Companies that build workstations round collaborative robots need to pick up cartons, panels, trays and moulded parts where no compressed air is laid on. They want an electric vacuum suction gripper that makes its own vacuum from the robot's tool supply. They buy it ready to fit and build it into cells that they sell under their own names. It must go on and come off quickly, with ordinary keys, while closed up and complete. An operator at the cell must be able to read the vacuum on the gripper itself. If the supply is cut, a held part must not drop at once.

People work beside the robot, so the gripper will now and then be driven into something. It works indoors in dry air. It is a middle-priced product: cost matters, but a dropped part costs more.

The maker is a handling-equipment firm with machining, sheet-metal and assembly shops. It also has regular suppliers for castings, forgings, pressings, plastics, rubber, printed parts, heat treatment, coating, electronics and catalogue components.

| Need | Target or limit |
|---|---|
| Yearly volume | 1,000 |
| Payload, lifted on a level face | 3.5 kg, safety factor 2 |
| Same payload moved sideways | stays held at 2 m/s² |
| Height differences on a part | 5 mm |
| Time to grip / release | 1 s / 0.5 s |
| Robot flange to part | at most 100 mm |
| Body, without lead | within 125 mm diameter |
| Mass | at most 850 g |
| Robot flange | ISO 9409-1-50-4-M6 |
| Supply and signals | robot's M8 tool connector, 8 contacts, 24 V, 1.5 A |
| Collision | 280 N sideways on the lower part of the rigid body |
| Surroundings | 5 to 40 °C, dry |

**Design reasoning**

## What the load asks of the suction

3.5 kg weighs 34 N, so a factor of two asks for 69 N. A blower that reaches 0.2 bar would need 34 cm² of effective area. At 0.6 bar, 11.5 cm² is enough, so I choose a pump that goes deeper than 0.6 bar.

One large cup would do for a centred load, but it resists tilting poorly. I spread the area over 30 mm cups. Counting only the 19.1 mm clear waist, each holds 286 mm² × 0.06 N/mm² = 17.2 N, or 15.4 N with a tenth off for imperfect lips. Four hold 62 N and miss the factor. Five hold 77 N, a factor of 2.25. One cup sits in the middle and four on a 65 mm circle.

A 17.9 mm waist would be just too narrow: 5 × 251 mm² × 0.06 N/mm² × 0.9 = 68 N. The filter's rim is sized to the wider one.

Flat cups would not follow 5 mm of height difference. Bellows with an intended 9 mm stroke do.

## Fitting a pump under the wrist

| Choice | Taken | Set aside, and why |
|---|---|---|
| Pump | diaphragm, dry | vane pump: its wear dust would stay in the housing |
| Motor position | lying; the pump is 30 mm high | upright: about 58 mm long, so the gripper grows from 87 to about 115 mm |
| Load path | four posts between two metal levels | load-bearing shell: plastic would take the collision |
| Robot joint | two grooved bolts, wedged from the side | four screws from below: the closed body covers them |

From the bottom up, the stack is cups and fittings 28.5 mm, cup plate 10.5, manifold cover 6.5, posts 29, carrier 4 and adapter 8.5. That makes 87 mm. The pump's top stands 2 mm into a window in the carrier, which saves height.

## Pump, crank and motor

The crank's throw is 1.7 mm, so the stroke is 3.4 mm. The diaphragm works at a mean diameter of 18.5 mm, between the 14.2 mm clamp disc and the 22.8 mm chamber: 269 mm² × 3.4 mm = 0.9 cm³ a turn, or 4.5 L/min at 5,000 rpm. I expect it to reach about 0.73 bar, which a test must confirm.

| Pump shaft | Needed | Available |
|---|---|---|
| Average torque | 20 N × 3.4 mm / 2π = 11 mNm before friction | 16 mNm rated |
| Start against full vacuum | 20 N × 1.7 mm = 34 mNm, about 40 with friction | 50 mNm peak |

The rod's plane lies 8 mm from the motor's face. The 3 mm shaft bends there at 20 N × 8 mm / 2.65 mm³ = 60 MPa, so the shaft needs no outboard support; the life of the motor's own bearings is to be tested. A 10 × 15 × 4 ball bearing carries the rod, and a counterweight on the eccentric balances it.

The diaphragm clamps directly to the rod and rocks with it, which saves a guide. Its 0.8 mm web is a rolling fold, so that it bends more than it stretches. One rubber sheet carries both flap valves.

## Keeping the part when the power goes

A check valve stands between cups and pump. The vent valve is shut without current. Both keep the vacuum while the motor rests, so the pump runs only to grip and to make up leaks. A bought vacuum switch with a display reads the cup side of the check valve; its 5.3 mm digits face a window in the shell.

The channels are drilled across the cup plate and closed with pressed 3 mm balls. They meet in a 32 mm chamber under the cover, and one O-ring seals the joint.

## Taking a collision

280 N at the cup plate's mid-height acts 53 mm below the robot's flange, a moment of 14.9 N m. Over the 41.7 mm from a flange bolt to the adapter's far edge, that pulls the bolt with 0.36 kN. At 1.5 N m, a lock screw on the groove's flank should draw it up with about 1.4 kN. The centring ring and pin take the side force.

Each post carries 70 N sideways, which puts 1.0 N m into each of its ends, and up to 92 N along its axis when the push comes from a corner. To keep its foot, a ring 6 to 7.8 mm across, shut all round, its M4 stud must clamp with over 1000 N mm / 1.55 mm + 92 N = 740 N; the torque for that is still to be set. The carrier's narrowest strip, 5.1 × 4 mm beside a key trough, then sees at most 2.3 N m / 13.6 mm³ = 170 MPa. Aluminium 6061 would leave a factor of about 1.6 there; 7075 leaves about 3.

## Heat

A gap pad leads the pump's heat into the deck. Squeezed to 1 mm, its 15 × 40 mm pass 11 W with about 6 K (0.001 / (3 × 0.0006) = 0.56 K/W). I estimate that the pump settles 35 K above the room. A thermal cut-out opens the motor's plus lead at 80 °C.

At 40 °C the bare cup plate, 6 K cooler than the pump, would reach 69 °C and could burn a hand. So the controller holds back new grips to let the pump rest half the time, and uses its alarm to have a part set down that leaks too long for that. This halves the rise, to about 55 °C at the plate, fit for a brief touch only, but slows work on leaky parts. Both stay open: the plate needs a warning mark, not in the model yet, and the buyer must say whether leaky cartons may wait. If not, the pump needs better cooling.

## What each piece is made of

At 1,000 a year, moulds pay for the visible shells and the rubber. The metal parts stay with machining and laser cutting. Die-cast vacuum plates would need tools and a check for porosity.

| Pieces | Material | Process and what it asks |
|---|---|---|
| Adapter, cup plate, cover, valve plate, pump head | 6061-T6, anodised | turned or milled; holes square to the faces |
| Crankcase, connecting rod | 6061-T6 | milled |
| Carrier | 7075-T6 | laser-cut 4 mm plate, holes drilled and reamed |
| Posts, clamp disc | 7075-T6 | turned |
| Cup fittings, support disc | 6061-T6 | turned |
| Flange bolts | 42CrMo4, 34 HRC, zinc | turned, socket broached |
| Eccentric, bushes, hose nipple | brass C360 | turned; eccentric also milled |
| Motor bracket, crankcase lid | 5052-H32, 1.5 mm | laser-cut, one bend each |
| Lead saddle and cap | 6061-T6 | laser-cut, cross-drilled |
| Shells | PC-ABS, 2.5 mm | injection moulded; 1° draft, one slide for the display window; payloads printed on the upper shell |
| Cups | NBR | rubber moulded; stripped off a core |
| Diaphragm, flap sheet | EPDM | rubber moulded |
| Control board | FR-4, four layers | etched and populated |

Motor, bearing, valves, vacuum switch, silencer, filters, isolators, lead and fasteners are bought.

## Lead and wiring

The eight-core lead enters through a grommet at the shells' seam and is clamped on the deck, so a pull does not reach its plug. Its cores run along the wall to the board. Keyed plugs serve the motor, vent valve and switch. The motor's limit of 1.3 A plus about 0.08 A for the rest gives 1.4 A.

## Building and servicing it

1. Screw cup plate, O-ring and cover together; add posts, check valve and lower shell.
2. Fit switch and vent valve.
3. Build the pump aside. The crank enters from the lid's side, and a key reaches its set screw through a hole in the crankcase.
4. Mount the pump on three rubber isolators, then fit lead and board.
5. Screw the adapter and carrier onto the posts, then fit the upper shell, fittings, cups and filters.

At the robot, two bolts and a pin go into the flange. The gripper slides over them, and two screws are tightened with a 2 mm key through troughs in the shell; it comes off the same way, still closed. Cups and filters change from below on the robot. For anything deeper the gripper comes off, because the upper shell lifts over the adapter.

## Check against the brief

| Target | Verdict |
|---|---|
| 3.5 kg, factor 2 | met by calculation: 77 N / 34 N = 2.25 at 0.6 bar, with a tenth off for imperfect lips; to be tested |
| Sideways at 2 m/s² | to be tested; calculated for friction 0.5 and a part centred close under the cups: with a tenth off for imperfect lips, 77 N / 48 N = 1.6, above the usual 1.5 |
| 5 mm height difference | to be tested, as the 19.1 mm waist makes the fold shallower; 9 mm stroke intended |
| Grip in 1 s | to be tested; about 0.8 s for 34 cm³, less as the cups fold; missed after leaky parts whenever the pump must rest first, which is unsolved (see Heat) |
| Release in 0.5 s | to be tested; about 0.2 s expected |
| Part held without supply | to be tested for leakage; both valves close, but 3.5 kg falls at 0.27 bar, once 34 cm³ × 0.33 = 11 cm³ of air is in, so leaky cartons may need an added reservoir |
| 100 mm height | met, 87 mm |
| 125 mm diameter | met, 113 mm across the corners |
| 850 g | to be weighed; estimate 750 g |
| Flange and connector | met: 50 mm circle, M6, 31.5 mm ring, 6 mm pin; M8 with 8 contacts |
| 1.5 A | met at nominal values, 1.38 A; the motor's maker must confirm a limit under 1.42 A |
| 280 N collision | calculated: bolts 1.4 kN / 0.36 kN = 3.9, carrier about 3; to be tested |
| 5 to 40 °C | to be tested, with a cold start at 5 °C; at 40 °C about 58 °C expected with the pump at rest half the time; without that rest 75 °C, only 5 K below the cut-out |
| Middle price | not costed; to be worked out for 1,000 a year |

The weak spots are my own trade-offs:
- On an upright face, with a factor of two, the payload falls to 0.5 × 77 / (2 × 9.81) = 1.96 kg. A 3.5 kg part can slide off there, so upright faces have a rating of their own, 1.9 kg, printed on the upper shell beside the 3.5 kg for level faces and given in the manual.
- The diaphragm's life is unproven; I estimate 18 % strain in its web. A life test must settle it before release; if it fails, the fold needs a new shape.
- The exhaust slots are 1.8 mm wide and the seam has no gasket, so the gripper must stay away from spray.
- EPDM suits dry air. Oil mist would swell the diaphragm and flaps.

design.py (build123d, millimetres) builds the pieces and their assembly, and ends with product, the parts list, where each made piece names the folder of its shop programs. Its other words: bodies: what moves as one, the first standing still; joins: how the copies of a body hold; joints: a tree, each at 0 in the pose drawn; holds_by: the pair that keeps a setting, or hand, or load; flexible: thin and springy; stops: copies that meet at the end of a range; loops: pins that close a linkage; springs: their two ends; cables: drawn only; order: each copy with the way it comes from, and how far; show: about six seconds of the product at work; stands: false if it is held, hung or bolted down; mounted: what a wall, door or bench holds; comes_out: pulls right out; along: threaded on before the wire is fixed; beside: lies by the product; slings: cloth or cord fast to two bodies; part_of: the larger machine; limbs: a latch, tab or flap that bends as part of its piece; carries: the load of its use; yearly: how many are made in a year; spec: the ratings, loads, sizes and flows of such a product; drives: what moves each axis; tools: tool points with their payload. Part 1 of 3:

FILE: design.py
"""Electric vacuum gripper with five bellows cups, for the wrist of a collaborative robot."""

import math

from build123d import *


UP = (Align.CENTER, Align.CENTER, Align.MIN)
DOWN = (Align.CENTER, Align.CENTER, Align.MAX)
BREAK = 0.3  # chamfer on edges and lead-ins
BLEND = 20  # degrees from an axis at which a bulging side runs into its corner arc

# Metric threads: pitch, tap drill, clearance hole
PITCH = {2: 0.4, 2.5: 0.45, 3: 0.5, 4: 0.7, 5: 0.8, 6: 1}
TAP_DRILL = {2: 1.6, 2.5: 2.05, 3: 2.5, 4: 3.3, 5: 4.2}
CLEARANCE = {2: 2.4, 2.5: 2.9, 3: 3.4, 4: 4.5}
SUNK_HEAD = 2.24  # ISO 10642 head diameter over thread diameter

# Bellows cups
CUP_CIRCLE = 65
CUP_H = 21
LIP_D, LIP_EDGE = 29.5, 0.4
WAIST_D, WAIST_Z = 22.2, 3.2  # leaves 19.1 clear inside
FOLD_D, FOLD_Z = 29.8, 9.2  # to the sharp corner, before its rounding
FOLD_R = 1
NECK_D, NECK_Z = 12, 18.2
CUP_WALL = 1.1
CUP_SEAT, CUP_GRIP = 4.5, 0.6  # length of the neck's bore, and how much the stem widens it
CUP_STROKE = 9  # fold and lip together
FILTER_Z = WAIST_Z + 1  # the ridge that holds the filter disc lies above the waist, so that the disc stays off the work
FILTER_BELOW, FILTER_ABOVE, FILTER_RIM = 0.6, 1.4, 1
FILTER_WEB, FILTER_PORE, FILTER_PITCH = 0.6, 1.6, 3

# Cup fittings, G1/8 to ISO 228
G18_D, G18_PITCH, G18_DRILL = 9.73, 0.907, 8.8
FITTING_HEX, FITTING_HEX_H = 13, 6
FITTING_TURN = 37
FITTING_THREAD, FITTING_LEAD, FITTING_RELIEF_D, FITTING_RELIEF = 7.5, 0.7, 8.4, 1.6
STEM_D, COLLAR_D, COLLAR_H, COLLAR_LAND, FITTING_BORE = 6.5, 8.5, 2, 0.5, 4
GASKET_D, GASKET_BORE, GASKET_T = 13, 9.9, 1.5

# Cup plate
PLATE_Z = CUP_H + FITTING_HEX_H + GASKET_T
PLATE_T, PLATE_CHAMFER = 10.5, 0.5
PLATE_SIDE, PLATE_CORNER = 42.4, 46.9  # from the axis to a side and to a corner
PLATE_EDGE_R = 2
CHANNEL_Z, CHANNEL_MOUTH, BALL_D, BALL_DEPTH = 7.5, 3.6, 3, 1.7
CHANNEL_D, BALL_SEAT_D, BALL_SEAT = 2.8, 2.93, 3.5
PORT_THREAD, PORT_DEPTH = 7.5, 9.1
HUB_D, HUB_DEPTH = 32, 4.7  # the chamber where the channels meet
GALLERY_W, GALLERY_DEPTH = 5, 3
TAKE_OFF_R, TAKE_OFF_D = 31, 1.6  # ports of pressure switch and vent valve
PLATE_SCREW_X, PLATE_SCREW_Y = 19, 33.5
PLATE_CBORE_D, PLATE_CBORE_DEPTH = 8, 4.5
DOWEL_X, DOWEL_Y, DOWEL_D, DOWEL_L, DOWEL_DEPTH = 36, -12, 3, 8, 4.5

# Manifold cover, the deck that everything stands on
COVER_Z = PLATE_Z + PLATE_T
COVER_T, COVER_INSET = 6.5, 2
DECK_Z = COVER_Z + COVER_T
DOWEL_FIT = 0.03  # a dowel's holes are reamed so much under where it is pressed in, and over where it slips
DOWEL_PRESS_D, DOWEL_SLIP_D = DOWEL_D - DOWEL_FIT, DOWEL_D + DOWEL_FIT
RING_BORE, RING_CORD, GROOVE_W, GROOVE_DEPTH = 66, 1.5, 2.1, 1.15
SEAL_BORE, SEAL_CORD, SEAL_SEAT_D, SEAL_SEAT_DEPTH = 2, 1, 4.3, 0.75
SMALL_THREAD, SMALL_DEPTH = 3.7, 4.4  # blind M2
MOUNT_THREAD, MOUNT_DEPTH = 4.9, 5.6  # blind M2.5

# Posts, carrier and adapter
POST_X, POST_Y, POST_L, POST_HEX = 27, 29.5, 29, 8
POST_STUD, POST_LEAD, POST_RELIEF_D, POST_RELIEF, POST_THREAD, POST_DEPTH = 6, 0.5, 3, 1.1, 9.5, 11
PILOT_D, PILOT_PLAY, PILOT_FOOT, PILOT_TOP, PILOT_SEAT = 6, 0.05, 1, 2, 1.2  # each post is piloted in cover and carrier
CARRIER_Z = DECK_Z + POST_L
CARRIER_T = 4
CARRIER_EDGE = [(30, -34.5), (38, -26), (38, -17.2), (30.2, -17.2), (33.3, -8.8), (38, -8.8), (38, 26), (30, 34.5)]  # one half, notched for a trough
CARRIER_WINDOW_X, CARRIER_WINDOW_Y, CARRIER_WINDOW_R, CARRIER_R = 52, 56, 8, 2
ADAPTER_Z = CARRIER_Z + CARRIER_T
ADAPTER_D, ADAPTER_W, ADAPTER_R = 70, 48, 10
ADAPTER_T = 8.5
FLANGE_Z = ADAPTER_Z + ADAPTER_T
HOLE_CIRCLE, SPIGOT_D, SPIGOT_H, PIN_D = 50, 31.5, 3, 6  # ISO 9409-1-50-4-M6
SPIGOT_PLAY, SPIGOT_CHAMFER, SPIGOT_BLEND, RECESS_D, RECESS_DEPTH = 0.02, 0.6, 0.4, 26, 5
PIN_DEPTH = 6
BOLT_HOLE_D, BOLT_ANGLE = 9, -45  # for the heads of the two flange bolts
LOCK_Y, LOCK_DEPTH, LOCK_TIP_X = 13, 5, 17.5  # two set screws wedge the bolts' grooves and draw the adapter up
LOCK_L, LOCK_THREAD_X, LOCK_DRILL_X, LOCK_TURNS_OUT = 10, 14, 12.5, 22
ADAPTER_SCREW_X, ADAPTER_SCREW_Y, ADAPTER_THREAD, ADAPTER_DEPTH = 31, 5, 6.8, 7.6
ADAPTER_DOWEL_X, ADAPTER_DOWEL_Y = 29, 12.5
DOWEL_CLOCK_D = 3.2  # one dowel locates the carrier; the other only clocks it, in a wider hole that takes up the error of their distance

# Mounting kit: two grooved bolts and a pin go into the robot's flange and stay there. It lies by the gripper until then.
BOLT_M, BOLT_L, BOLT_LEAD, BOLT_RELIEF_D, BOLT_RELIEF = 6, 8, 0.7, 4.7, 1.6  # M6 of ISO 9409-1-50-4-M6
BOLT_HEAD_D, BOLT_HEAD_H, BOLT_HEAD_LEAD = BOLT_HOLE_D - 0.2, 9, 0.6
BOLT_NECK_D, BOLT_NECK_W = 6, 2  # floor of the 90 degree groove
BOLT_GROOVE = LOCK_DEPTH - 0.6  # from the robot's flange to the groove's middle, short of the lock screw's axis
BOLT_KEY, BOLT_KEY_DEPTH, BOLT_KEY_DRILL = 4, 2.5, 3
PIN_L = 10
KIT_X, KIT_Y, KIT_PITCH = -80, 70, 12

# Shells
SEAM_Z, SEAM_GAP = 58.7, 0.6
SEAM_SIDE, SEAM_CORNER = 53, 56.5
TOP_Z, TOP_R, TOP_EDGE_R, UPPER_BULGE = 86.2, 50.7, 7, 0.3
BOTTOM_Z, BOTTOM_SIDE, BOTTOM_CORNER, BOTTOM_EDGE_R, LOWER_BULGE = 43, 48.8, 52.5, 0.6, 0.5
UPPER_Z, LOWER_TOP_Z = SEAM_Z + SEAM_GAP / 2, SEAM_Z - SEAM_GAP / 2
UPPER_H, LOWER_H = TOP_Z - UPPER_Z, LOWER_TOP_Z - BOTTOM_Z
WALL, DRAFT, INNER_R = 2.5, 1, 0.6
RIM_INSET, RIM_T, RIM_H, RIM_PLAY = 1.35, 1.1, 2.4, 0.25  # the lower shell's lip inside the seam
SHELL_PLAY = 0.3  # round the adapter and the cover
SLOT_W, SLOT_EDGE_R = 6, 0.5
SLOT_WALL = 2
SHELL_SCREW_X, SHELL_SCREW_Y = 33.5, 22
SHELL_SCREW_HEAD, SHELL_SCREW_SEAT_D, SHELL_SCREW_SUNK = 5.5, 6.4, 0.5
SHELL_SCREW_L, BOSS_D = 12, 7.2
FRAME_W, FRAME_Z, FRAME_INSET, FRAME_FLARE, FRAME_R, FRAME_BLEND_R = 22, 44.8, 0.15, 12, 1, 4
FRAME_LEVELS = [(0, 0.05, 1), (LOWER_H / 2, 0.15, 0.4), (LOWER_H, 0.7, 0.1)]  # height, how far under the skin the blend ends, share of both radii
WINDOW_W, WINDOW_H, WINDOW_Z, WINDOW_R = 18.4, 10, 50.8, 0.8
ENTRY_W, ENTRY_Z, ENTRY_ROOT_Z, ENTRY_ROOM, ENTRY_FLOOR_Z = 17, 46.8, 43.6, 14, 47.6  # pad round the lead
TAB_X, TAB_Y = SHELL_SCREW_X, SHELL_SCREW_Y  # a key reaches the board's screws through the carrier's holes
TAB_FRONT, TAB_W, TAB_T, TAB_REACH, TAB_HOLE = (-14, -36), 9, 2, 7, 4.8
LIMITER_D, LIMITER_BORE, LIMITER_HEAD_D, LIMITER_HEAD_T = 4.5, 3.2, 7.5, 1  # a bush in each tab takes the screw's force past the plastic
VENT_X, VENT_PITCH, VENT_W, VENT_L = 43.5, 10, 1.8, 7  # exhaust slots in the floor

# Pressure switch with display
SWITCH_W, SWITCH_H, SWITCH_FACE_Y, SWITCH_CROWN = 18, 9.6, -52.3, 0.8
SWITCH_BODY_Y, SWITCH_BACK_Y, SWITCH_FLANGE_T, SWITCH_SCREW_X, SWITCH_LEAD_Y = -35, -26.5, 5, 5.5, -41.7
PANE_X, PANE_W, PANE_H, PANE_DEPTH = -1.4, 9.2, 6.6, 0.3
DIGIT_W, DIGIT_H, DIGIT_PITCH, SEGMENT_W, SEGMENT_GAP = 3.2, 5.3, 3.9, 0.85, 0.12
LAMP_X, LAMP_W, LAMP_H, LAMP_GAP = -7.5, 1.7, 3.35, 0.3
KEY_X, KEY_W, KEY_H, KEY_PROUD, KEY_DIMPLE = 5.7, 3.3, 6.8, 0.6, 1.9
KEY_L, KEY_STROKE = 4, 0.4

# Tool lead with its angled M8 x 1 socket, 8 contacts, IEC 61076-2-104
LEAD_D, LEAD_Z = 5, 54.2
SADDLE_Y, SADDLE_W, SADDLE_T, SADDLE_CAP_H, SADDLE_R, SADDLE_SCREW_X = 37.2, 18, 6, 5.5, 0.5, 5.5
SADDLE_SEAT_D, SADDLE_SQUEEZE = 5.6, 0.7  # shut, the two seats flatten the jacket by so much
SADDLE_H = LEAD_Z - DECK_Z
LEAD_END_Y = 33.3
SOCKET_Y, SOCKET_D, SOCKET_BELOW, SOCKET_ABOVE = 139, 8.6, 3.8, 6.3
GRIP_D, GRIP_END_D, GRIP_FROM, GRIP_TAPER, GRIP_TO, THROAT_D = 9.2, 7.8, 22.5, 3, 10.5, 8.2
ELBOW_D, ELBOW_COLLAR, ELBOW_RIB_W, ELBOW_PAD_L, ELBOW_PAD_H, ELBOW_PAD_R = 8.3, 1.3, 2.2, 8.2, 2.7, 0.5
NUT_D, NUT_KNURL_H, NUT_COLLAR_D, NUT_H, NUT_BORE, NUT_RIBS = 10.2, 5, 9, 7, 7.2, 40
NUT_FOOT = 0.8
INSERT_D, CONTACT_D, CONTACT_CIRCLE, CONTACTS = 5.4, 0.8, 3.8, 8
GROMMET_HOLE, GROMMET_D, GROMMET_FLANGE, GROMMET_PANEL = 8, 12, 1.8, 1.5
CORE_D, CORE_PITCH, CORE_R = 1, 1.1, 4

# Diaphragm pump. Its origin is where the shaft meets the rod's middle plane; the head lies toward -y.
PUMP_X, PUMP_Y, PUMP_Z = 9, 11, 61.5
THROW, ROD_L, PUMP_RPM = 1.7, 16, 5000  # sweeps 0.9 cm3 a turn, 4.5 l/min, and reaches -0.73 bar
PUMP_W, CASE_FRONT, CASE_BACK, CASE_WALL, CASE_ROOM_D, CASE_NECK = 30, 9, 6.5, 3, 24, 13
ROD_SLOT_W, ROD_SLOT_R, ROD_SLOT_FROM, ROD_SLOT_TO = 10, 3, 6, 16.5  # open to the lid's side, where the crank goes in
DISC_D, SUPPORT_T, SUPPORT_R, SUPPORT_H, SPIGOT_DISC_D = 13.5, 1.5, 0.6, 3.5, 5
CLAMP_D, CLAMP_T, CLAMP_R, STUD_L, STUD_SHANK = 14.2, 1, 0.8, 9.5, 1  # its stud leaves no hole through the diaphragm's seal
DRIVER_SLOT_L, DRIVER_SLOT_W, DRIVER_SLOT_DEPTH = 7, 1, 0.5
DIAPHRAGM_D, DIAPHRAGM_T, HUB_DROP = 27.5, 1, 1.6  # 70 Shore A; the hub lies so far behind the rim at the end of the suction stroke
WEB_IN_D, WEB_OUT_D, WEB_T, WEB_IN_SLOPE, WEB_OUT_SLOPE = 13.6, 24, 0.8, 60, 40  # a rolling fold, strained 18 % at full stroke, rock and vacuum
WEB_R, WEB_IN_ROOT_R, WEB_OUT_ROOT_R = 2, 1, 2
BEAD_W, BEAD_H, BEAD_TOP, BEAD_PLAY, BEAD_GROOVE = 1, 1.3, 0.2, 0.35, 1  # seals the rim
RIDGE_D, RIDGE_W, RIDGE_H = 12, 1.2, 0.25  # seals under the clamp disc
SEAT_H = ROD_L - THROW + SUPPORT_H + HUB_DROP  # shaft to the diaphragm's rim
FACE_H = SEAT_H + DIAPHRAGM_T  # shaft to the valve plate
WELL_D, WELL_H = 23.6, 15.2  # the room behind the diaphragm, and the shaft's distance from its floor
REGISTER_D, REGISTER_H, REGISTER_R = DIAPHRAGM_D + 2 * BEAD_PLAY, 1, 3  # pilots the valve plate, and its one corner clocks it
REGISTER_PLAY, REGISTER_DEPTH = 0.05, 1.2
CASE_H = FACE_H + REGISTER_H  # shaft to the crankcase's face
VALVE_PLATE_T, CHAMBER_D, CHAMBER_DEPTH, CHAMBER_R, CHAMBER_MOUTH_R = 7, 22.8, 3.2, 2, 1
FLAP_T, FLAP_SEAT_DEPTH, FLAP_SEAT_PLAY = 0.8, 0.75, 0.3
FLAP_Y, FLAP_W, FLAP_SLIT, FLAP_ROOT, FLAP_LIFT, FLAP_ANGLE, FLAP_HOLE, FLAP_BYPASS = 6, 4.6, 1, 4, 1, 8, 2.4, 2.5
FLAP_BEAD_W, FLAP_BEAD_H, FLAP_BEAD_R = 0.8, 0.9, 0.35  # a bead seals round each flap; squeezed 0.35, 12 to 28 % at the mould's tolerance
FLAP_LAND, FLAP_GROOVE_W, FLAP_GROOVE_DEPTH, FLAP_CORNER_R = 0.6, 1.5, 0.6, 1
HEAD_DOWEL_X, HEAD_DOWEL_Y, HEAD_DOWEL_D, HEAD_DOWEL_L, HEAD_DOWEL_DEPTH, HEAD_DOWEL_PRESS = 12.5, -4, 2.5, 6, 3.5, 0.02
HEAD_T, HEAD_SCREW, HEAD_CBORE_D, HEAD_CBORE_DEPTH = 6.5, 11.5, 5, 2.6
INLET_H, INLET_DEPTH = 3.2, 4.4
SILENCER_HEX, SILENCER_HEX_H, SILENCER_D, SILENCER_H, SILENCER_THREAD, SILENCER_BORE, SILENCER_PORE = 8, 2.5, 7, 4, 5, 3, 1
NIPPLE_D, NIPPLE_L, NIPPLE_SEAT, NIPPLE_COLLAR_D, NIPPLE_COLLAR = 4, 4, 5, 5.5, 1
BARB_L, BARB_D, BARB_STEM, BARB_CONE, BARB_BORE = 6, 3.7, 3.1, 2.5, 2
BOND = 0.04  # play of the seats that retaining compound fills
BEARING_BORE, BEARING_D, BEARING_W = 10, 15, 4  # ball bearing 6700
RACE_D, RACE_PLAY = 11.8, 0.04  # where its two rings meet
JOURNAL_D, BEARING_SEAT_D = BEARING_BORE - BOND, BEARING_D + BOND
SHAFT_BORE, SHAFT_VENT_D, SET_SCREW_X, SET_SCREW_L = 3.01, 1.2, 5.3, 6
ROD_T, ROD_EYE_D, ROD_LIP_D, ROD_SHANK, ROD_BLEND_R, ROD_THREAD, ROD_DEPTH = 5, 18.6, 13.8, 6, 3.5, 6.4, 7.2
SHOULDER_D, SHOULDER_T, WEIGHT_R, WEIGHT_FLAT, WEIGHT_T = 11.2, 1, 9.5, 5.2, 5
MOTOR_D, MOTOR_L, MOTOR_PILOT_D, MOTOR_PILOT_L, MOTOR_HOLES, MOTOR_THREAD = 24, 40, 9, 3, 17, 4.5
SHAFT_D, SHAFT_L, SHAFT_FLAT, SHAFT_LEAD = 3, 15, 0.25, 0.5  # its end is the crank's stop
HEAD_ROOM_D = 5.5  # for the heads of the motor's screws
KEY_HOLE_D = 3.4  # lets the key reach the set screw
LID_SCREWS = [(-9.5, 12.2), (12.2, 12.2), (12.2, -7)]  # y, z, of lid and motor bracket
LID_THREAD, LID_DEPTH = 5.2, 6
SHEET_T, BEND_R, FOOT_W, SHEET_R, SHEET_PLAY = 1.5, 1.5, 10, 2, 0.5
MOUNT_BACK_X, MOUNT_SPAN, MOUNT_FRONT = -21, 35, (18.2, 2)  # from the pump's origin
ISOLATOR_HOLE, ISOLATOR_BORE, ISOLATOR_D, ISOLATOR_FLANGE = 6, 4, 9, 1.5
SLEEVE_L, SLEEVE_HEAD_D, SLEEVE_HEAD_T, SLEEVE_BORE = 4.3, 8, 1.5, 2.7
PAD_W, PAD_L, PAD_T, PAD_Y = 15, 40, 1.25, -6  # leads the pump's heat into the deck and on to the robot's flange
CUT_OUT_L, CUT_OUT_W, CUT_OUT_T, CUT_OUT_Z, CUT_OUT_PITCH = 15, 7, 3.5, -3.5, 3  # thermal cut-out on the motor's back
MOTOR_LEAD_Z = 6
HOSE_D, HOSE_BORE, HOSE_R, CHECK_HEX, CHECK_H, CHECK_THREAD = 6, 3, 9, 7, 6, 5

# Vent valve
VALVE_W, VALVE_H, VALVE_FRONT, VALVE_BACK, VALVE_AXIS = 10, 13, 6.5, 15.5, 6.5
VALVE_SCREW_X, VALVE_SCREW_Y, VALVE_SEAT = 3.1, 3, 4.5
PLUNGER_D, PLUNGER_L, PLUNGER_STROKE = 4.3, 9.2, 0.6

# Control board with JST PH sockets
STANDOFF_M, STANDOFF_PITCH, STANDOFF_L, STANDOFF_STUD, STANDOFF_AF, STANDOFF_DEPTH = 3, 0.5, 14, 8, 5.5, 6
STANDOFF_Z = DECK_Z + TAB_T + LIMITER_HEAD_T
BOARD_Z = STANDOFF_Z + STANDOFF_L
BOARD_T, BOARD_SIDE, BOARD_CORNER = 1.6, 48, 50.5
BOARD_END_X, BOARD_END_Y, BOARD_IN_X, BOARD_IN_Y, BOARD_POST_D, BOARD_HOLE = -21, 25.5, 26.5, -25.5, 10.5, 3.2
BOARD_NOTCH = (42.5, -13.5, 4)  # x, y, width: the way up for the valve's lead
PH_PITCH, PH_W, PH_H, PH_ROW, PH_MATED, PH_DEPTH, PH_HOLE = 2, 4.5, 6, 0.55, 8, 4.5, 0.75
SOCKETS = {"J1": (8, 40.5, 11, 90), "J2": (2, 3.5, -42.5, 0), "J3": (3, 41.5, -3.5, 90), "J4": (4, -7, -42.5, 0)}  # ways, x, y, turn


def mirrored(x, y):
    return [(x, y), (-x, y), (-x, -y), (x, -y)]


def polar(r, angle):
    return r * math.cos(math.radians(angle)), r * math.sin(math.radians(angle))


def tan(angle):
    return math.tan(math.radians(angle))


# Places that several pieces share
CUPS = [(0, 0), *[polar(CUP_CIRCLE / 2, a) for a in range(0, 360, 90)]]
POSTS = mirrored(POST_X, POST_Y)
PLATE_SCREWS = mirrored(PLATE_SCREW_X, PLATE_SCREW_Y)
SHELL_SCREWS = mirrored(SHELL_SCREW_X, SHELL_SCREW_Y)
ADAPTER_SCREWS = mirrored(ADAPTER_SCREW_X, ADAPTER_SCREW_Y)
HEAD_SCREWS = mirrored(HEAD_SCREW, HEAD_SCREW)
DOWELS = [(DOWEL_X, DOWEL_Y), (-DOWEL_X, DOWEL_Y)]
ADAPTER_DOWELS = [(s * ADAPTER_DOWEL_X, s * ADAPTER_DOWEL_Y) for s in (1, -1)]
CARRIER_DOWEL_HOLES = list(zip((DOWEL_SLIP_D, DOWEL_CLOCK_D), ADAPTER_DOWELS))
HEAD_DOWELS = [(s * HEAD_DOWEL_X, HEAD_DOWEL_Y) for s in (1, -1)]
PIN_HOLES = [polar(HOLE_CIRCLE / 2, a) for a in (0, 180)]
BOLT_HOLES = [polar(HOLE_CIRCLE / 2, BOLT_ANGLE + a) for a in (0, 180)]
STANDOFFS = [(TAB_X, TAB_Y), (TAB_X, -TAB_Y), TAB_FRONT]
TABS = [*STANDOFFS, (-TAB_X, -TAB_Y)]
VALVE_PORT, SWITCH_PORT = (TAKE_OFF_R, 0), (0, -TAKE_OFF_R)
VALVE_SCREWS = [(TAKE_OFF_R + s * VALVE_SCREW_X, -s * VALVE_SCREW_Y) for s in (1, -1)]
SADDLE_SCREWS = [(s * SADDLE_SCREW_X, SADDLE_Y) for s in (1, -1)]
SWITCH_SCREWS = [(s * SWITCH_SCREW_X, -TAKE_OFF_R) for s in (1, -1)]
MOUNTS = [(PUMP_X + x, PUMP_Y + y) for x, y in ((MOUNT_BACK_X, -MOUNT_SPAN / 2), (MOUNT_BACK_X, MOUNT_SPAN / 2), MOUNT_FRONT)]
HEAD_H = FACE_H + VALVE_PLATE_T  # shaft to the pump head
SUCTION_PORT = (PUMP_X - PUMP_W / 2 - NIPPLE_COLLAR - BARB_L - HOSE_R, PUMP_Y - HEAD_H - INLET_H)
INLET_Z = PUMP_Z + FLAP_Y
FOOT_Z = DECK_Z + ISOLATOR_FLANGE - PUMP_Z  # the brackets' underside, from the shaft
MOTOR_X = -CASE_BACK - SHEET_T
MOTOR_BACK_X = PUMP_X + MOTOR_X - MOTOR_L
SHAFT_END_X = MOTOR_X + SHAFT_L
BEND_Z = FOOT_Z + SHEET_T + BEND_R  # where the brackets' uprights begin
UPRIGHT_W = PUMP_W / 2 + CASE_NECK - SHEET_PLAY
UPRIGHT_Y = (PUMP_W - UPRIGHT_W) / 2
FLAP_ROOM_W = FLAP_W + 2 * FLAP_SLIT
FLAP_ROOM_X, FLAP_ROOM_L = -FLAP_ROOT / 4, FLAP_ROOM_W + FLAP_ROOT / 2
FLAP_BEAD = FLAP_LAND + FLAP_GROOVE_W / 2  # from a flap's room to the middle of its bead


def rounded_square(side, corner, z=0):
    """A square with bulging sides: four side arcs and four corner arcs, all tangent. With side = corner it is a circle."""
    c, s = polar(1, BLEND)
    apart = (corner - side) / (math.sqrt(2) * s - 1 - s + c)  # side radius less corner radius
    corner_r = corner - math.sqrt(2) * apart * s
    x, y = apart * s + corner_r * c, apart * s + corner_r * s
    arcs = [((x, -y), (side, 0), (x, y)), ((x, y), polar(corner, 45), (y, x))]
    return Face(Wire([Edge.make_three_point_arc(*[Vector(*p, z).rotate(Axis.Z, a) for p in arc]) for a in range(0, 360, 90) for arc in arcs]))


def seam_outline(inset, z):
    return rounded_square(SEAM_SIDE - inset, SEAM_CORNER - inset, z)


def cover_outline(more=0, z=0):
    return rounded_square(PLATE_SIDE - COVER_INSET + more, PLATE_CORNER - COVER_INSET + more, z)


def adapter_outline(more=0):
    with BuildSketch() as outline:
        Circle(ADAPTER_D / 2 + more)
        Rectangle(2 * ADAPTER_D, ADAPTER_W + 2 * more, mode=Mode.INTERSECT)
        fillet([v for v in outline.vertices() if abs(v.Y) > 1], ADAPTER_R + more)
    return outline.sketch


def profile(*points):
    """A half section (radius, height), to be revolved about Z."""
    with BuildSketch(Plane.XZ) as section:
        with BuildLine():
            Polyline(*points, close=True)
        make_face()
    return section.sketch


def tapped_hole(d, thread, depth, core=None):
    """The room of a blind tapped hole, from z = 0 down."""
    with BuildPart() as hole:
        Cylinder(d / 2, thread, align=DOWN)
        Cylinder((core or TAP_DRILL[d]) / 2, depth, align=DOWN)
    return hole.part


# ---------------------------------------------------------------- shells


def upper_body(inset=0):
    """The upper shell's skin, or the room that lies inset inside it: the seam's rounded square runs out into a circle."""
    height = UPPER_H - inset
    with BuildPart() as body:
        waist = [(size + TOP_R) / 2 + UPPER_BULGE - inset for size in (SEAM_SIDE, SEAM_CORNER)]
        loft([seam_outline(inset, 0), rounded_square(*waist, height / 2), rounded_square(TOP_R - inset, TOP_R - inset, height)])
        fillet(body.faces().sort_by(Axis.Z)[-1].edges(), TOP_EDGE_R - inset)
    return body.part


def key_slot(width, start):
    """A round-bottomed trough toward one lock screw, open upward."""
    rise = LOCK_DEPTH + 1
    with BuildPart() as trough:
        with BuildSketch(Plane.YZ.offset(start)):
            with Locations((-LOCK_Y, FLANGE_Z - LOCK_DEPTH - UPPER_Z)):
                Circle(width / 2)
                Trapezoid(width, rise, 90 + DRAFT, align=(Align.CENTER, Align.MIN))
        extrude(amount=SEAM_CORNER - start)
    return trough.part


def trough_rims(body):
    """The edges along which the troughs meet a body's other faces."""
    troughs = [f for f in body.faces() if f.geom_type in (GeomType.PLANE, GeomType.CYLINDER) and f.bounding_box().size.Y < SLOT_W + 1]
    return [e for f in troughs for e in f.edges() if sum(e in other.edges() for other in troughs) == 1 and abs(e.center().X) > HOLE_CIRCLE / 2 + 1]


def upper_room():
    """What the core fills: the room under the upper shell, less the troughs' walls and the screw bosses."""
    foot = ADAPTER_Z - UPPER_Z
    with BuildPart() as room:
        add(upper_body(WALL))
        with PolarLocations(0, 2):
            add(key_slot(SLOT_W + 2 * SLOT_WALL, HOLE_CIRCLE / 2), mode=Mode.SUBTRACT)
        rebate = RIM_H - SEAM_GAP + 2 * RIM_PLAY
        loft([seam_outline(RIM_INSET - RIM_PLAY, 0), seam_outline(RIM_INSET - RIM_PLAY + rebate * tan(DRAFT), rebate)])
        with BuildSketch(Plane.XY.offset(foot)):
            with Locations(*SHELL_SCREWS):
                Circle(BOSS_D / 2)
        extrude(amount=UPPER_H - foot, taper=-DRAFT, mode=Mode.SUBTRACT)
        fillet([e for e in room.edges(Select.LAST).filter_by(GeomType.CIRCLE).group_by(Axis.Z)[-1] if e.arc_center.X * e.arc_center.Y > 0], INNER_R)
        with BuildSketch(Plane.XY.offset(foot + 1)):  # webs from two bosses to their troughs
            with Locations(*[(s * SHELL_SCREW_X, -s * (SHELL_SCREW_Y + LOCK_Y) / 2) for s in (1, -1)]):
                Rectangle(WALL + 1, SHELL_SCREW_Y - LOCK_Y - SLOT_W / 2)
        extrude(amount=UPPER_H - foot, taper=-DRAFT, mode=Mode.SUBTRACT)
    return room.part


def upper_skin():
    """The upper shell as a solid, with all that opens to the top."""
    seat = UPPER_H - SHELL_SCREW_SUNK - SHELL_SCREW_HEAD / 2 - 0.15  # where the head's cone has its point
    floor = FLANGE_Z - LOCK_DEPTH - SLOT_W / 2 - SLOT_WALL - 1 - UPPER_Z
    with BuildPart() as skin:
        add(upper_body())
        with PolarLocations(0, 2):
            add(key_slot(SLOT_W, HOLE_CIRCLE / 2), mode=Mode.SUBTRACT)
        fillet(trough_rims(skin), SLOT_EDGE_R)
        extrude(Pos(0, 0, floor) * adapter_outline(SHELL_PLAY - 0.05), amount=UPPER_H, taper=-DRAFT, mode=Mode.SUBTRACT)
        bore, wide, foot = CLEARANCE[3] / 2, SHELL_SCREW_SEAT_D / 2, ADAPTER_Z - UPPER_Z
        with BuildPart(mode=Mode.PRIVATE) as countersink:
            revolve(profile((0, foot - 1), (bore - 0.06, foot - 1), (bore, seat + bore), (wide - 0.01, seat + wide - 0.01), (wide + 0.02, UPPER_H + 1), (0, UPPER_H + 1)), Axis.Z)
        with Locations(*SHELL_SCREWS):
            add(countersink.part, mode=Mode.SUBTRACT)
    return skin.part


def make_upper_shell():
    with BuildPart() as shell:
        add(upper_skin())
        add(upper_room(), mode=Mode.SUBTRACT)
    return shell.part


def lower_outline(inset, z):
    t = z / LOWER_H
    sizes = [low + (high - low) * t + 4 * LOWER_BULGE * t * (1 - t) - inset for low, high in ((BOTTOM_SIDE, SEAM_SIDE), (BOTTOM_CORNER, SEAM_CORNER))]
    return rounded_square(*sizes)


def lower_body(inset=0):
    """The lower shell's skin, or the room that lies inset inside it."""
    with BuildPart() as body:
        loft([Pos(0, 0, z) * lower_outline(inset, z) for z in (inset, LOWER_H / 2, LOWER_H)])
        fillet(body.faces().sort_by(Axis.Z)[0].edges(), WALL / 2 if inset else BOTTOM_EDGE_R)
    return body.part


def side_pad(width, face_z, root_z):
    """An upright pad on the -y side, flush with the seam, whose flanks blend and whose underside slopes back into the shell."""
    face, back = SEAM_SIDE - FRAME_INSET, BOTTOM_SIDE - WALL
    flare = (face - back) * tan(FRAME_FLARE)
    with BuildPart() as pad:
        for z, sunk, share in FRAME_LEVELS:
            lean = (LOWER_H - z) * tan(DRAFT / 2 + 0.1)
            half = width / 2 - lean
            with BuildSketch(Plane.XY.offset(z)) as plan:
                Polygon((-half, -face), (half, -face), (half + flare, -back), (-half - flare, -back), align=None)
                add(seam_outline(FRAME_INSET + 0.01 + lean, 0), mode=Mode.INTERSECT)
                add(lower_outline(sunk, z))
                with Locations((0, -back)):
                    Rectangle(width + 2 * FRAME_BLEND_R, face, align=(Align.CENTER, Align.MAX), mode=Mode.INTERSECT)
                fillet(plan.vertices().sort_by(Axis.Y)[2:4], share * FRAME_BLEND_R)
                fillet(plan.vertices().sort_by(Axis.Y)[:2], share * FRAME_R)
        loft()
        with BuildSketch(Plane.YZ):
            slope = (face_z - root_z) / (face - BOTTOM_SIDE + 1)
            Polygon((-face - 1, face_z + slope - BOTTOM_Z), (-face - 1, -1), (1 - back, -1), (1 - back, root_z - BOTTOM_Z), (1 - BOTTOM_SIDE, root_z - BOTTOM_Z), align=None)
        extrude(amount=width, both=True, mode=Mode.SUBTRACT)
    return pad.part


def lower_skin():
    """The lower shell as a solid, up to the seam."""
    with BuildPart() as skin:
        add(lower_body())
        add(side_pad(FRAME_W, FRAME_Z, BOTTOM_Z + 0.2))
        add(side_pad(ENTRY_W, ENTRY_Z, ENTRY_ROOT_Z), rotation=(0, 0, 180))
    return skin.part


def lower_rim():
    """The lip that stands inside the upper shell, open where the grommet sits."""
    lean = RIM_H * tan(DRAFT)
    with BuildPart() as rim:
        loft([seam_outline(RIM_INSET, LOWER_H), seam_outline(RIM_INSET + lean, LOWER_H + RIM_H)])
        loft([seam_outline(RIM_INSET + RIM_T, LOWER_H), seam_outline(RIM_INSET + RIM_T - lean, LOWER_H + RIM_H)], mode=Mode.SUBTRACT)
        with Locations((0, SEAM_SIDE, LOWER_H)):
            Box(ENTRY_W - 2, 4 * WALL, RIM_H, align=UP, mode=Mode.SUBTRACT)
    return rim.part


def lower_room():
    """What the core fills in the lower shell: the room less the tabs, and the notch for the lead."""
    deck = DECK_Z - BOTTOM_Z
    with BuildPart() as room:
        add(lower_body(WALL))
        with BuildSketch(Plane.XY.offset(LOWER_H)):
            with Locations((0, SEAM_SIDE - FRAME_INSET - GROMMET_PANEL)):
                RectangleRounded(ENTRY_ROOM, 4 * WALL, 1, align=(Align.CENTER, Align.MAX))
        extrude(amount=ENTRY_FLOOR_Z - LOWER_TOP_Z, taper=DRAFT)
        with BuildSketch(Plane.XZ.offset(-BOTTOM_SIDE)):
            with Locations((0, LEAD_Z - BOTTOM_Z)):
                Circle(GROMMET_HOLE / 2 - 0.01)
                Trapezoid(GROMMET_HOLE - 0.02, LOWER_TOP_Z - LEAD_Z, 90 + DRAFT, align=(Align.CENTER, Align.MIN))
            with Locations((0, LOWER_H)):
                Rectangle(ENTRY_W, 1, align=(Align.CENTER, Align.MIN), mode=Mode.SUBTRACT)
        extrude(amount=-3 * WALL)
        with BuildSketch(Plane.XY.offset(deck + TAB_T)):
            for x, y in TABS:
                with Locations(Location((x, y), math.degrees(math.atan2(y, x)))):
                    Circle(TAB_W / 2)
                    Rectangle(TAB_REACH, TAB_W, align=(Align.MIN, Align.CENTER))
        extrude(amount=-deck - TAB_T + 1, taper=-DRAFT, mode=Mode.SUBTRACT)
    return room.part


def lower_openings():
    """What the cavity's steel leaves open from below: the way for the cover, the tabs' holes and the exhaust slots."""
    deck = DECK_Z - BOTTOM_Z
    with BuildPart() as openings:
        extrude(cover_outline(SHELL_PLAY, deck), amount=-deck, taper=-DRAFT)
        with Locations(*[(x, y, deck) for x, y in TABS]):
            Cone(TAB_HOLE / 2 + 0.04, TAB_HOLE / 2, TAB_T, align=UP)
        with BuildSketch(Plane.XY.offset(WALL)):
            with Locations(*[(s * VENT_X, k * VENT_PITCH) for s in (1, -1) for k in (-1, 0, 1)]):
                SlotOverall(VENT_L, VENT_W, rotation=90)
        extrude(amount=-WALL, taper=-DRAFT)
    return openings.part


def window():
    """The display's window, drawn by a slide toward -y."""
    with BuildPart() as opening:
        with BuildSketch(Plane.XZ.offset(BOTTOM_SIDE - WALL)):
            with Locations((0, WINDOW_Z - BOTTOM_Z)):
                RectangleRounded(WINDOW_W, WINDOW_H, WINDOW_R)
        extrude(amount=4 * WALL, taper=-DRAFT / 2 - 0.1)
    return opening.part


def make_lower_shell():
    with BuildPart() as shell:
        add(lower_skin())
        add(lower_room(), mode=Mode.SUBTRACT)
        add(lower_rim())
        add(lower_openings(), mode=Mode.SUBTRACT)
        add(window(), mode=Mode.SUBTRACT)
    return shell.part


def make_tab_limiter():
    with BuildPart() as limiter:
        Cylinder(LIMITER_D / 2, TAB_T, align=UP)
        chamfer(limiter.edges().group_by(Axis.Z)[0], BREAK / 2)
        with Locations((0, 0, TAB_T)):
            Cylinder(LIMITER_HEAD_D / 2, LIMITER_HEAD_T, align=UP)
        Hole(LIMITER_BORE / 2)
    return limiter.part


# ---------------------------------------------------------------- frame


def make_adapter():
    with BuildPart() as adapter:
        extrude(adapter_outline(), amount=ADAPTER_T)
        chamfer(adapter.edges().group_by(Axis.Z)[-1], BREAK)
        with Locations((0, 0, ADAPTER_T)):
            Cylinder((SPIGOT_D - SPIGOT_PLAY) / 2, SPIGOT_H, align=UP)
        chamfer(adapter.edges().group_by(Axis.Z)[-1], SPIGOT_CHAMFER)
        with Locations((0, 0, ADAPTER_T + SPIGOT_H)):
            Hole(RECESS_D / 2, RECESS_DEPTH)
        rings = adapter.edges().filter_by(GeomType.CIRCLE).filter_by(lambda e: e.is_closed).group_by(Axis.Z)
        fillet([*rings[0], *rings[1]], SPIGOT_BLEND)  # the recess's floor and the ring's foot
        with Locations(*[(x, y, ADAPTER_T) for x, y in PIN_HOLES]):
            CounterSinkHole(PIN_D / 2, PIN_D / 2 + BREAK, PIN_DEPTH, 90)
        with Locations(*[(x, y, ADAPTER_T) for x, y in BOLT_HOLES]):
            CounterSinkHole(BOLT_HOLE_D / 2, BOLT_HOLE_D / 2 + BREAK, ADAPTER_T, 90)
        with PolarLocations(0, 2), Locations(Location((ADAPTER_D / 2, -LOCK_Y, ADAPTER_T - LOCK_DEPTH), (0, 90, 0))):
            add(tapped_hole(4, ADAPTER_D / 2 - LOCK_THREAD_X, ADAPTER_D / 2 - LOCK_DRILL_X), mode=Mode.SUBTRACT)
        with Locations(*[Location((x, y, 0), (180, 0, 0)) for x, y in ADAPTER_SCREWS]):
            add(tapped_hole(3, ADAPTER_THREAD, ADAPTER_DEPTH), mode=Mode.SUBTRACT)
        with Locations(*[Location((x, y, 0), (180, 0, 0)) for x, y in ADAPTER_DOWELS]):
            CounterSinkHole(DOWEL_PRESS_D / 2, DOWEL_D / 2 + BREAK, DOWEL_DEPTH, 90)
    return adapter.part


def bolt_groove():
    """The groove in a flange bolt's head, from the flank next to the thread to the one that the lock screw bears on."""
    head, neck = BOLT_HEAD_D / 2, BOLT_NECK_D / 2
    low, high = BOLT_GROOVE - BOLT_NECK_W / 2, BOLT_GROOVE + BOLT_NECK_W / 2
    return [(head, low - head + neck), (neck, low), (neck, high), (head, high + head - neck)]


def make_flange_bolt():
    """Its shoulder, on z = 0, seats on the robot's flange; the thread points to -z."""
    r, head = BOLT_M / 2, BOLT_HEAD_D / 2
    with BuildPart() as bolt:
        shank = [(r - BOLT_LEAD, -BOLT_L), (r, BOLT_LEAD - BOLT_L), (r, -BOLT_RELIEF), (BOLT_RELIEF_D / 2, -BOLT_RELIEF), (BOLT_RELIEF_D / 2, 0)]
        revolve(profile((0, -BOLT_L), *shank, (head, 0), *bolt_groove(), (head, BOLT_HEAD_H), (0, BOLT_HEAD_H)), Axis.Z)
        chamfer(bolt.edges().group_by(Axis.Z)[-1], BOLT_HEAD_LEAD)
        with Locations((0, 0, BOLT_HEAD_H)):
            Hole(BOLT_KEY / 2, BOLT_KEY_DRILL)
        with BuildSketch(Plane.XY.offset(BOLT_HEAD_H)):
            RegularPolygon(BOLT_KEY / 2, 6, major_radius=False)
        extrude(amount=-BOLT_KEY_DEPTH, mode=Mode.SUBTRACT)
    return bolt.part


def carrier_outline():
    with BuildSketch() as outline:
        Polygon(*CARRIER_EDGE, *[(-x, -y) for x, y in CARRIER_EDGE], align=None)
        fillet(outline.vertices(), CARRIER_R)
        RectangleRounded(CARRIER_WINDOW_X, CARRIER_WINDOW_Y, CARRIER_WINDOW_R, mode=Mode.SUBTRACT)
    return outline.sketch


def make_carrier():
    with BuildPart() as carrier:
        extrude(carrier_outline(), amount=CARRIER_T)
        for d, places in ((3, SHELL_SCREWS), (PILOT_D, POSTS)):  # tapped M3; reamed
            with Locations(*places):
                Hole(d / 2)
        for d, place in CARRIER_DOWEL_HOLES:  # reamed
            with Locations(place):
                Hole(d / 2)
        with Locations(*[Location((x, y, 0), (180, 0, 0)) for x, y in ADAPTER_SCREWS]):
            CounterSinkHole(CLEARANCE[3] / 2, 3 * SUNK_HEAD / 2, CARRIER_T, 90)
    return carrier.part


def hexagon_ends(across, low, high):
    """The turned outline of a hexagon: 30 degree chamfers that just clear its flats."""
    flat, corner = across / 2 - 0.1, across / math.sqrt(3) + 0.1
    drop = (corner - flat) * tan(30)
    return [(flat, low), (corner, low + drop), (corner, high - drop), (flat, high)]


def post_ends():
    """The turned outline of a post's foot, from the stud's tip to the hexagon, and of its top, from the hexagon up."""
    pilot, top, ends = (PILOT_D - PILOT_PLAY) / 2, POST_L + PILOT_TOP, hexagon_ends(POST_HEX, 0, POST_L)
    foot = [(2 - POST_LEAD, -POST_STUD), (2, POST_LEAD - POST_STUD), (2, -PILOT_FOOT), (pilot - BREAK, -PILOT_FOOT), (pilot, BREAK - PILOT_FOOT), (pilot, 0), *ends[:2]]
    return foot, [*ends[2:], (pilot, POST_L), (pilot, top - BREAK), (pilot - BREAK, top)]


def make_post():
    foot, top = post_ends()
    with BuildPart() as post:
        revolve(profile((0, -POST_STUD), *foot, *top, (0, POST_L + PILOT_TOP)), Axis.Z)
        with BuildSketch():
            RegularPolygon(POST_HEX / 2, 6, major_radius=False)
        extrude(amount=POST_L + PILOT_TOP, both=True, mode=Mode.INTERSECT)
        with BuildSketch(Plane.XY.offset(-PILOT_FOOT)):  # thread relief
            Circle(PILOT_D / 2)
            Circle(POST_RELIEF_D / 2, mode=Mode.SUBTRACT)
        extrude(amount=-POST_RELIEF, mode=Mode.SUBTRACT)
        with Locations((0, 0, POST_L + PILOT_TOP)):
            add(tapped_hole(4, POST_THREAD, POST_DEPTH), mode=Mode.SUBTRACT)
    return post.part


def gallery():
    with BuildSketch() as outline:
        SlotCenterPoint((SUCTION_PORT[0] / 2, SUCTION_PORT[1] / 2), SUCTION_PORT, GALLERY_W)
    return outline.sketch


def make_cup_plate():
    with BuildPart() as plate:
        extrude(rounded_square(PLATE_SIDE, PLATE_CORNER), amount=PLATE_T)
        fillet(plate.edges().group_by(Axis.Z)[0], PLATE_EDGE_R)
        chamfer(plate.edges().group_by(Axis.Z)[-1], PLATE_CHAMFER)
        with PolarLocations(0, 4), Locations(Location((PLATE_SIDE, 0, CHANNEL_Z), (0, 90, 0))):
            CounterSinkHole(BALL_SEAT_D / 2, CHANNEL_MOUTH / 2, BALL_SEAT, 90)
            Hole(CHANNEL_D / 2, PLATE_SIDE - HUB_D / 2 + 1)
        with Locations(*[Location((x, y, 0), (180, 0, 0)) for x, y in CUPS]):  # G1/8 ports
            add(tapped_hole(G18_D, PORT_THREAD, PORT_DEPTH, G18_DRILL), mode=Mode.SUBTRACT)
        with Locations((0, 0, PLATE_T)):
            Hole(HUB_D / 2, HUB_DEPTH)
        extrude(Pos(0, 0, PLATE_T) * gallery(), amount=-GALLERY_DEPTH, mode=Mode.SUBTRACT)
        with Locations(*[(x, y, PLATE_T) for x, y in (VALVE_PORT, SWITCH_PORT)]):
            Hole(TAKE_OFF_D / 2, GALLERY_DEPTH)
        with Locations(*[(x, y, PLATE_T) for x, y in DOWELS]):
            CounterSinkHole(DOWEL_PRESS_D / 2, DOWEL_D / 2 + BREAK, DOWEL_DEPTH, 90)
        with Locations(*[Location((x, y, 0), (180, 0, 0)) for x, y in PLATE_SCREWS]):
            CounterBoreHole(CLEARANCE[4] / 2, PLATE_CBORE_D / 2, PLATE_CBORE_DEPTH, PLATE_T)
    return plate.part


def make_manifold_cover():
    with BuildPart() as cover:
        extrude(cover_outline(), amount=COVER_T)
        chamfer(cover.edges().group_by(Axis.Z)[-1], BREAK)
        with BuildSketch():
            Circle(RING_BORE / 2 + GROOVE_W)
            Circle(RING_BORE / 2, mode=Mode.SUBTRACT)
        extrude(amount=GROOVE_DEPTH, mode=Mode.SUBTRACT)
        for d, places in ((4, POSTS + PLATE_SCREWS), (3, TABS + SADDLE_SCREWS), (5, [SUCTION_PORT])):  # tapped through
            with Locations(*places):
                Hole(d / 2)
        with Locations(*[(x, y, COVER_T) for x, y in POSTS]):
            Hole(PILOT_D / 2, PILOT_SEAT)
        with Locations(*[Location((x, y, 0), (180, 0, 0)) for x, y in DOWELS]):
            CounterSinkHole(DOWEL_SLIP_D / 2, DOWEL_D / 2 + BREAK, DOWEL_DEPTH, 90)
        with Locations(*[(x, y, COVER_T) for x, y in (VALVE_PORT, SWITCH_PORT)]):
            CounterBoreHole(TAKE_OFF_D / 2, SEAL_SEAT_D / 2, SEAL_SEAT_DEPTH, COVER_T)
        with Locations(*[(x, y, COVER_T) for x, y in VALVE_SCREWS + SWITCH_SCREWS]):
            add(tapped_hole(2, SMALL_THREAD, SMALL_DEPTH), mode=Mode.SUBTRACT)
        with Locations(*[(x, y, COVER_T) for x, y in MOUNTS]):
            add(tapped_hole(2.5, MOUNT_THREAD, MOUNT_DEPTH), mode=Mode.SUBTRACT)
    return cover.part


def saddle_outline(height):
    """One half of the lead's clamp, below the lead's axis."""
    with BuildSketch() as outline:
        Rectangle(SADDLE_W, height, align=(Align.CENTER, Align.MAX))
        with Locations((0, (SADDLE_SEAT_D - LEAD_D + SADDLE_SQUEEZE) / 2)):
            Circle(SADDLE_SEAT_D / 2, mode=Mode.SUBTRACT)
        fillet(outline.vertices(), SADDLE_R)
    return outline.sketch


def saddle_half(height):
    with BuildPart() as half:
        extrude(saddle_outline(height), amount=SADDLE_T)
        with Locations(Plane.XZ), GridLocations(2 * SADDLE_SCREW_X, 0, 2, 1), Locations((0, SADDLE_T / 2)):
            Hole(CLEARANCE[3] / 2)
    return half.part


def make_lead_saddle():
    return saddle_half(SADDLE_H)


def make_saddle_cap():
    return saddle_half(SADDLE_CAP_H)


# ---------------------------------------------------------------- cups


def make_fitting():
    tip = FITTING_HEX_H + FITTING_THREAD
    with BuildPart() as fitting:
        stem = [(STEM_D / 2 - BREAK, -CUP_SEAT - COLLAR_H), (COLLAR_D / 2, -CUP_SEAT - COLLAR_LAND), (COLLAR_D / 2, -CUP_SEAT), (STEM_D / 2, -CUP_SEAT), (STEM_D / 2, 0)]
        relief = FITTING_HEX_H + FITTING_RELIEF
        thread = [(FITTING_RELIEF_D / 2, FITTING_HEX_H), (FITTING_RELIEF_D / 2, relief), (G18_D / 2, relief), (G18_D / 2, tip - FITTING_LEAD), (G18_D / 2 - FITTING_LEAD, tip)]
        revolve(profile((0, stem[0][1]), *stem, *hexagon_ends(FITTING_HEX, 0, FITTING_HEX_H), *thread, (0, tip)), Axis.Z)
        with BuildSketch():
            RegularPolygon(FITTING_HEX / 2, 6, major_radius=False)
        extrude(amount=tip, both=True, mode=Mode.INTERSECT)
        Hole(FITTING_BORE / 2)
    return fitting.part

def cup_inside():
    """The inside of a cup, from the lip up past the filter disc's ridge to the neck's bore."""
    side, bore = CUP_WALL * math.sqrt(2), (STEM_D - CUP_GRIP) / 2
    lip, waist, fold, fold_z = LIP_D / 2 - 0.8, WAIST_D / 2 - side, FOLD_D / 2 - side, FOLD_Z - 0.1
    under, over = waist + FILTER_BELOW, FILTER_Z + FILTER_ABOVE
    ridge = [(under, WAIST_Z * (lip - under) / (lip - waist)), (under, FILTER_Z - FILTER_BELOW), (waist, FILTER_Z), (waist + (fold - waist) * (over - WAIST_Z) / (fold_z - WAIST_Z), over)]
    return [(lip, 0), *ridge, (fold, fold_z), (COLLAR_D / 2 + 1, CUP_H - CUP_SEAT - 0.6), (COLLAR_D / 2 + 0.4, CUP_H - CUP_SEAT), (bore, CUP_H - CUP_SEAT), (bore, CUP_H)]


def cup_outside():
    with BuildSketch(Plane.XZ) as section:
        Polygon((0, 0), (LIP_D / 2, 0), (LIP_D / 2, LIP_EDGE), (WAIST_D / 2, WAIST_Z), (FOLD_D / 2, FOLD_Z), (NECK_D / 2, NECK_Z), (NECK_D / 2, CUP_H), (0, CUP_H), align=None)
        for z, r in ((WAIST_Z, FOLD_R / 2), (FOLD_Z, FOLD_R), (NECK_Z, 2 * FOLD_R)):
            fillet([v for v in section.vertices() if abs(v.Y - z) < 0.01], r)
    return section.sketch


def cup_room():
    with BuildSketch(Plane.XZ) as section:
        Polygon((0, 0), *cup_inside(), (0, CUP_H), align=None)
        fillet([v for v in section.vertices() if abs(v.Y - FOLD_Z) < 0.2], FOLD_R / 2)
    return section.sketch


def make_cup():
    with BuildPart() as cup:
        revolve(cup_outside(), Axis.Z)
        revolve(cup_room(), Axis.Z, mode=Mode.SUBTRACT)
    return cup.part


def make_filter():
    """A filter disc whose grooved rim clips over the ridge in a cup."""
    under, crest, over = [r for r, _ in cup_inside()[2:5]]
    inner, outer = crest - FILTER_RIM, crest + FILTER_RIM
    with BuildPart() as disc:
        groove = [(under, -FILTER_BELOW), (crest, 0), (outer, FILTER_ABOVE * FILTER_RIM / (over - crest)), (outer, FILTER_ABOVE)]
        revolve(profile((0, 0), (inner, 0), (inner, -FILTER_BELOW), *groove, (inner, FILTER_ABOVE), (inner, FILTER_WEB), (0, FILTER_WEB)), Axis.Z)
        for ring in range(3):  # the mesh
            with PolarLocations(ring * FILTER_PITCH, max(6 * ring, 1)):
                Hole(FILTER_PORE / 2)
    return disc.part


def make_ring(outside, bore, t):
    with BuildPart() as ring:
        Cylinder(outside / 2, t, align=UP)
        Hole(bore / 2)
    return ring.part


# ---------------------------------------------------------------- pump


def head_plane(h):
    """The plane h from the shaft toward the pump head, looking that way; its y is up."""
    return Plane.XZ.offset(h)


def rod_slot(less=0):
    """The way for the rod from the crank's room to the well, seen along the shaft."""
    with BuildSketch(Plane.YZ) as outline:
        with Locations((-(ROD_SLOT_FROM + ROD_SLOT_TO) / 2, 0)):
            Rectangle(ROD_SLOT_TO - ROD_SLOT_FROM - 2 * less, ROD_SLOT_W - 2 * less)
        if less < ROD_SLOT_R:
            fillet(outline.vertices(), ROD_SLOT_R - less)
    return outline.sketch


def register(less=0):
    """The valve plate's spigot: a circle with one square corner."""
    r = REGISTER_D / 2 - less
    with BuildSketch() as outline:
        Circle(r)
        Rectangle(r, r, align=Align.MIN)
        fillet(outline.vertices().sort_by_distance((r, r))[0], REGISTER_R - less)
    return outline.sketch


def make_crankcase():
    floor = CASE_WALL - CASE_BACK
    with BuildPart() as case:
        with BuildSketch():
            with Locations((-CASE_BACK, -CASE_NECK)):
                Rectangle(CASE_BACK + CASE_FRONT, CASE_NECK + PUMP_W / 2, align=Align.MIN)
            with Locations((0, -CASE_H)):
                Rectangle(PUMP_W, CASE_H - CASE_NECK, align=(Align.CENTER, Align.MIN))
        extrude(amount=PUMP_W / 2, both=True)
        with Locations(Plane.YZ.offset(CASE_FRONT)):
            CounterSinkHole(CASE_ROOM_D / 2, CASE_ROOM_D / 2 + BREAK, CASE_FRONT - floor, 90)
        with Locations(*[Location((x, y, z), (0, way, 0)) for x, way in ((CASE_FRONT, 90), (-CASE_BACK, -90)) for y, z in LID_SCREWS]):
            add(tapped_hole(2, LID_THREAD, LID_DEPTH), mode=Mode.SUBTRACT)
        with Locations(Plane.YZ.offset(floor)):
            Hole(MOTOR_PILOT_D / 2, CASE_WALL)
            with PolarLocations(MOTOR_HOLES / 2, 2):
                Hole(HEAD_ROOM_D / 2, CASE_WALL)
        with Locations(head_plane(CASE_H)):
            CounterBoreHole(WELL_D / 2, REGISTER_D / 2, CASE_H - SEAT_H, CASE_H - WELL_H)
            with Locations(*HEAD_SCREWS):
                Hole(2.5 / 2, CASE_H - CASE_NECK)
        extrude(head_plane(CASE_H) * register(), amount=-REGISTER_DEPTH, mode=Mode.SUBTRACT)
        with BuildSketch(head_plane(SEAT_H)):
            Circle(REGISTER_D / 2)
            Circle(DIAPHRAGM_D / 2 - BEAD_W - BEAD_PLAY, mode=Mode.SUBTRACT)
        extrude(amount=-BEAD_GROOVE, mode=Mode.SUBTRACT)
        extrude(Pos(floor, 0, 0) * rod_slot(), amount=PUMP_W / 2 - floor, mode=Mode.SUBTRACT)
        with Locations((SET_SCREW_X, 0, PUMP_W / 2)):
            Hole(KEY_HOLE_D / 2, PUMP_W / 2)
    return case.part


def weight_outline():
    with BuildSketch() as outline:
        with Locations((0, -THROW)):
            Circle(WEIGHT_R)
        with Locations((0, WEIGHT_FLAT - THROW)):
            Rectangle(2 * WEIGHT_R, WEIGHT_R, align=(Align.CENTER, Align.MIN), mode=Mode.SUBTRACT)
    return outline.sketch


def make_eccentric():
    """Built about its journal; the shaft's bore lies THROW toward -y, and its floor seats on the shaft's end."""
    shoulder = BEARING_W / 2
    with BuildPart() as eccentric:
        with Locations((0, 0, shoulder)):
            Cylinder(JOURNAL_D / 2, shoulder + ROD_T / 2, align=DOWN)
            Cylinder(SHOULDER_D / 2, SHOULDER_T, align=UP)
        chamfer(eccentric.edges().group_by(Axis.Z)[0], BREAK)
        extrude(Pos(0, 0, shoulder + SHOULDER_T) * weight_outline(), amount=WEIGHT_T)
        with Locations(Location((0, -THROW, -ROD_T / 2), (180, 0, 0))):
            CounterSinkHole(SHAFT_BORE / 2, SHAFT_D / 2 + BREAK, SHAFT_END_X + ROD_T / 2, 90)
            Hole(SHAFT_VENT_D / 2)
        with Locations(Location((0, -THROW, SET_SCREW_X), (0, -90, 0))):
            Cylinder(3 / 2, WEIGHT_R, align=UP, mode=Mode.SUBTRACT)  # M3 set screw
    return eccentric.part


def rod_outline():
    with BuildSketch() as outline:
        Circle(ROD_EYE_D / 2)
        Rectangle(ROD_SHANK, ROD_L, align=(Align.CENTER, Align.MAX))
        fillet([v for v in outline.vertices() if -ROD_EYE_D / 2 < v.Y < -1], ROD_BLEND_R)
    return outline.sketch


def make_rod():
    with BuildPart() as rod:
        extrude(rod_outline(), amount=ROD_T / 2, both=True)
        with Locations((0, 0, ROD_T / 2)):
            CounterSinkHole(BEARING_SEAT_D / 2, BEARING_D / 2 + BREAK, (ROD_T + BEARING_W) / 2, 90)
            Hole(ROD_LIP_D / 2)
        with Locations(Plane.XZ.offset(ROD_L)):
            add(tapped_hole(2.5, ROD_THREAD, ROD_DEPTH), mode=Mode.SUBTRACT)
    return rod.part


def make_support_disc():
    with BuildPart() as disc:
        with Locations((0, 0, SUPPORT_H)):
            Cylinder(DISC_D / 2, SUPPORT_T, align=DOWN)
        fillet(disc.edges().group_by(Axis.Z)[-1], SUPPORT_R)
        Cylinder(SPIGOT_DISC_D / 2, SUPPORT_H + DIAPHRAGM_T, align=UP)
        Hole(SLEEVE_BORE / 2)
    return disc.part


def make_clamp_disc():
    with BuildPart() as disc:
        Cylinder(CLAMP_D / 2, CLAMP_T, align=UP)
        fillet(disc.edges().group_by(Axis.Z)[0], CLAMP_R)
        Cylinder(2.5 / 2, STUD_L, align=DOWN)
        chamfer(disc.edges().group_by(Axis.Z)[0], BREAK)
        with BuildSketch(Plane.XY.offset(CLAMP_T)):
            SlotOverall(DRIVER_SLOT_L, DRIVER_SLOT_W)
        extrude(amount=-DRIVER_SLOT_DEPTH, mode=Mode.SUBTRACT)
    return disc.part


def web_corners(behind, z):
    """Inner root, crest and outer root of the fold, to their sharp corners: for the side that lies so far behind the chamber's and runs out at height z on the rim."""
    rise, fall, drop = tan(WEB_IN_SLOPE), tan(WEB_OUT_SLOPE), DIAPHRAGM_T - z
    inner = WEB_IN_D / 2 + (behind * math.hypot(1, rise) - drop) / rise
    outer = WEB_OUT_D / 2 - (behind * math.hypot(1, fall) - drop) / fall
    crest = (HUB_DROP + inner * rise + outer * fall) / (rise + fall)
    return [(inner, z - HUB_DROP), (crest, z + (outer - crest) * fall), (outer, z)]
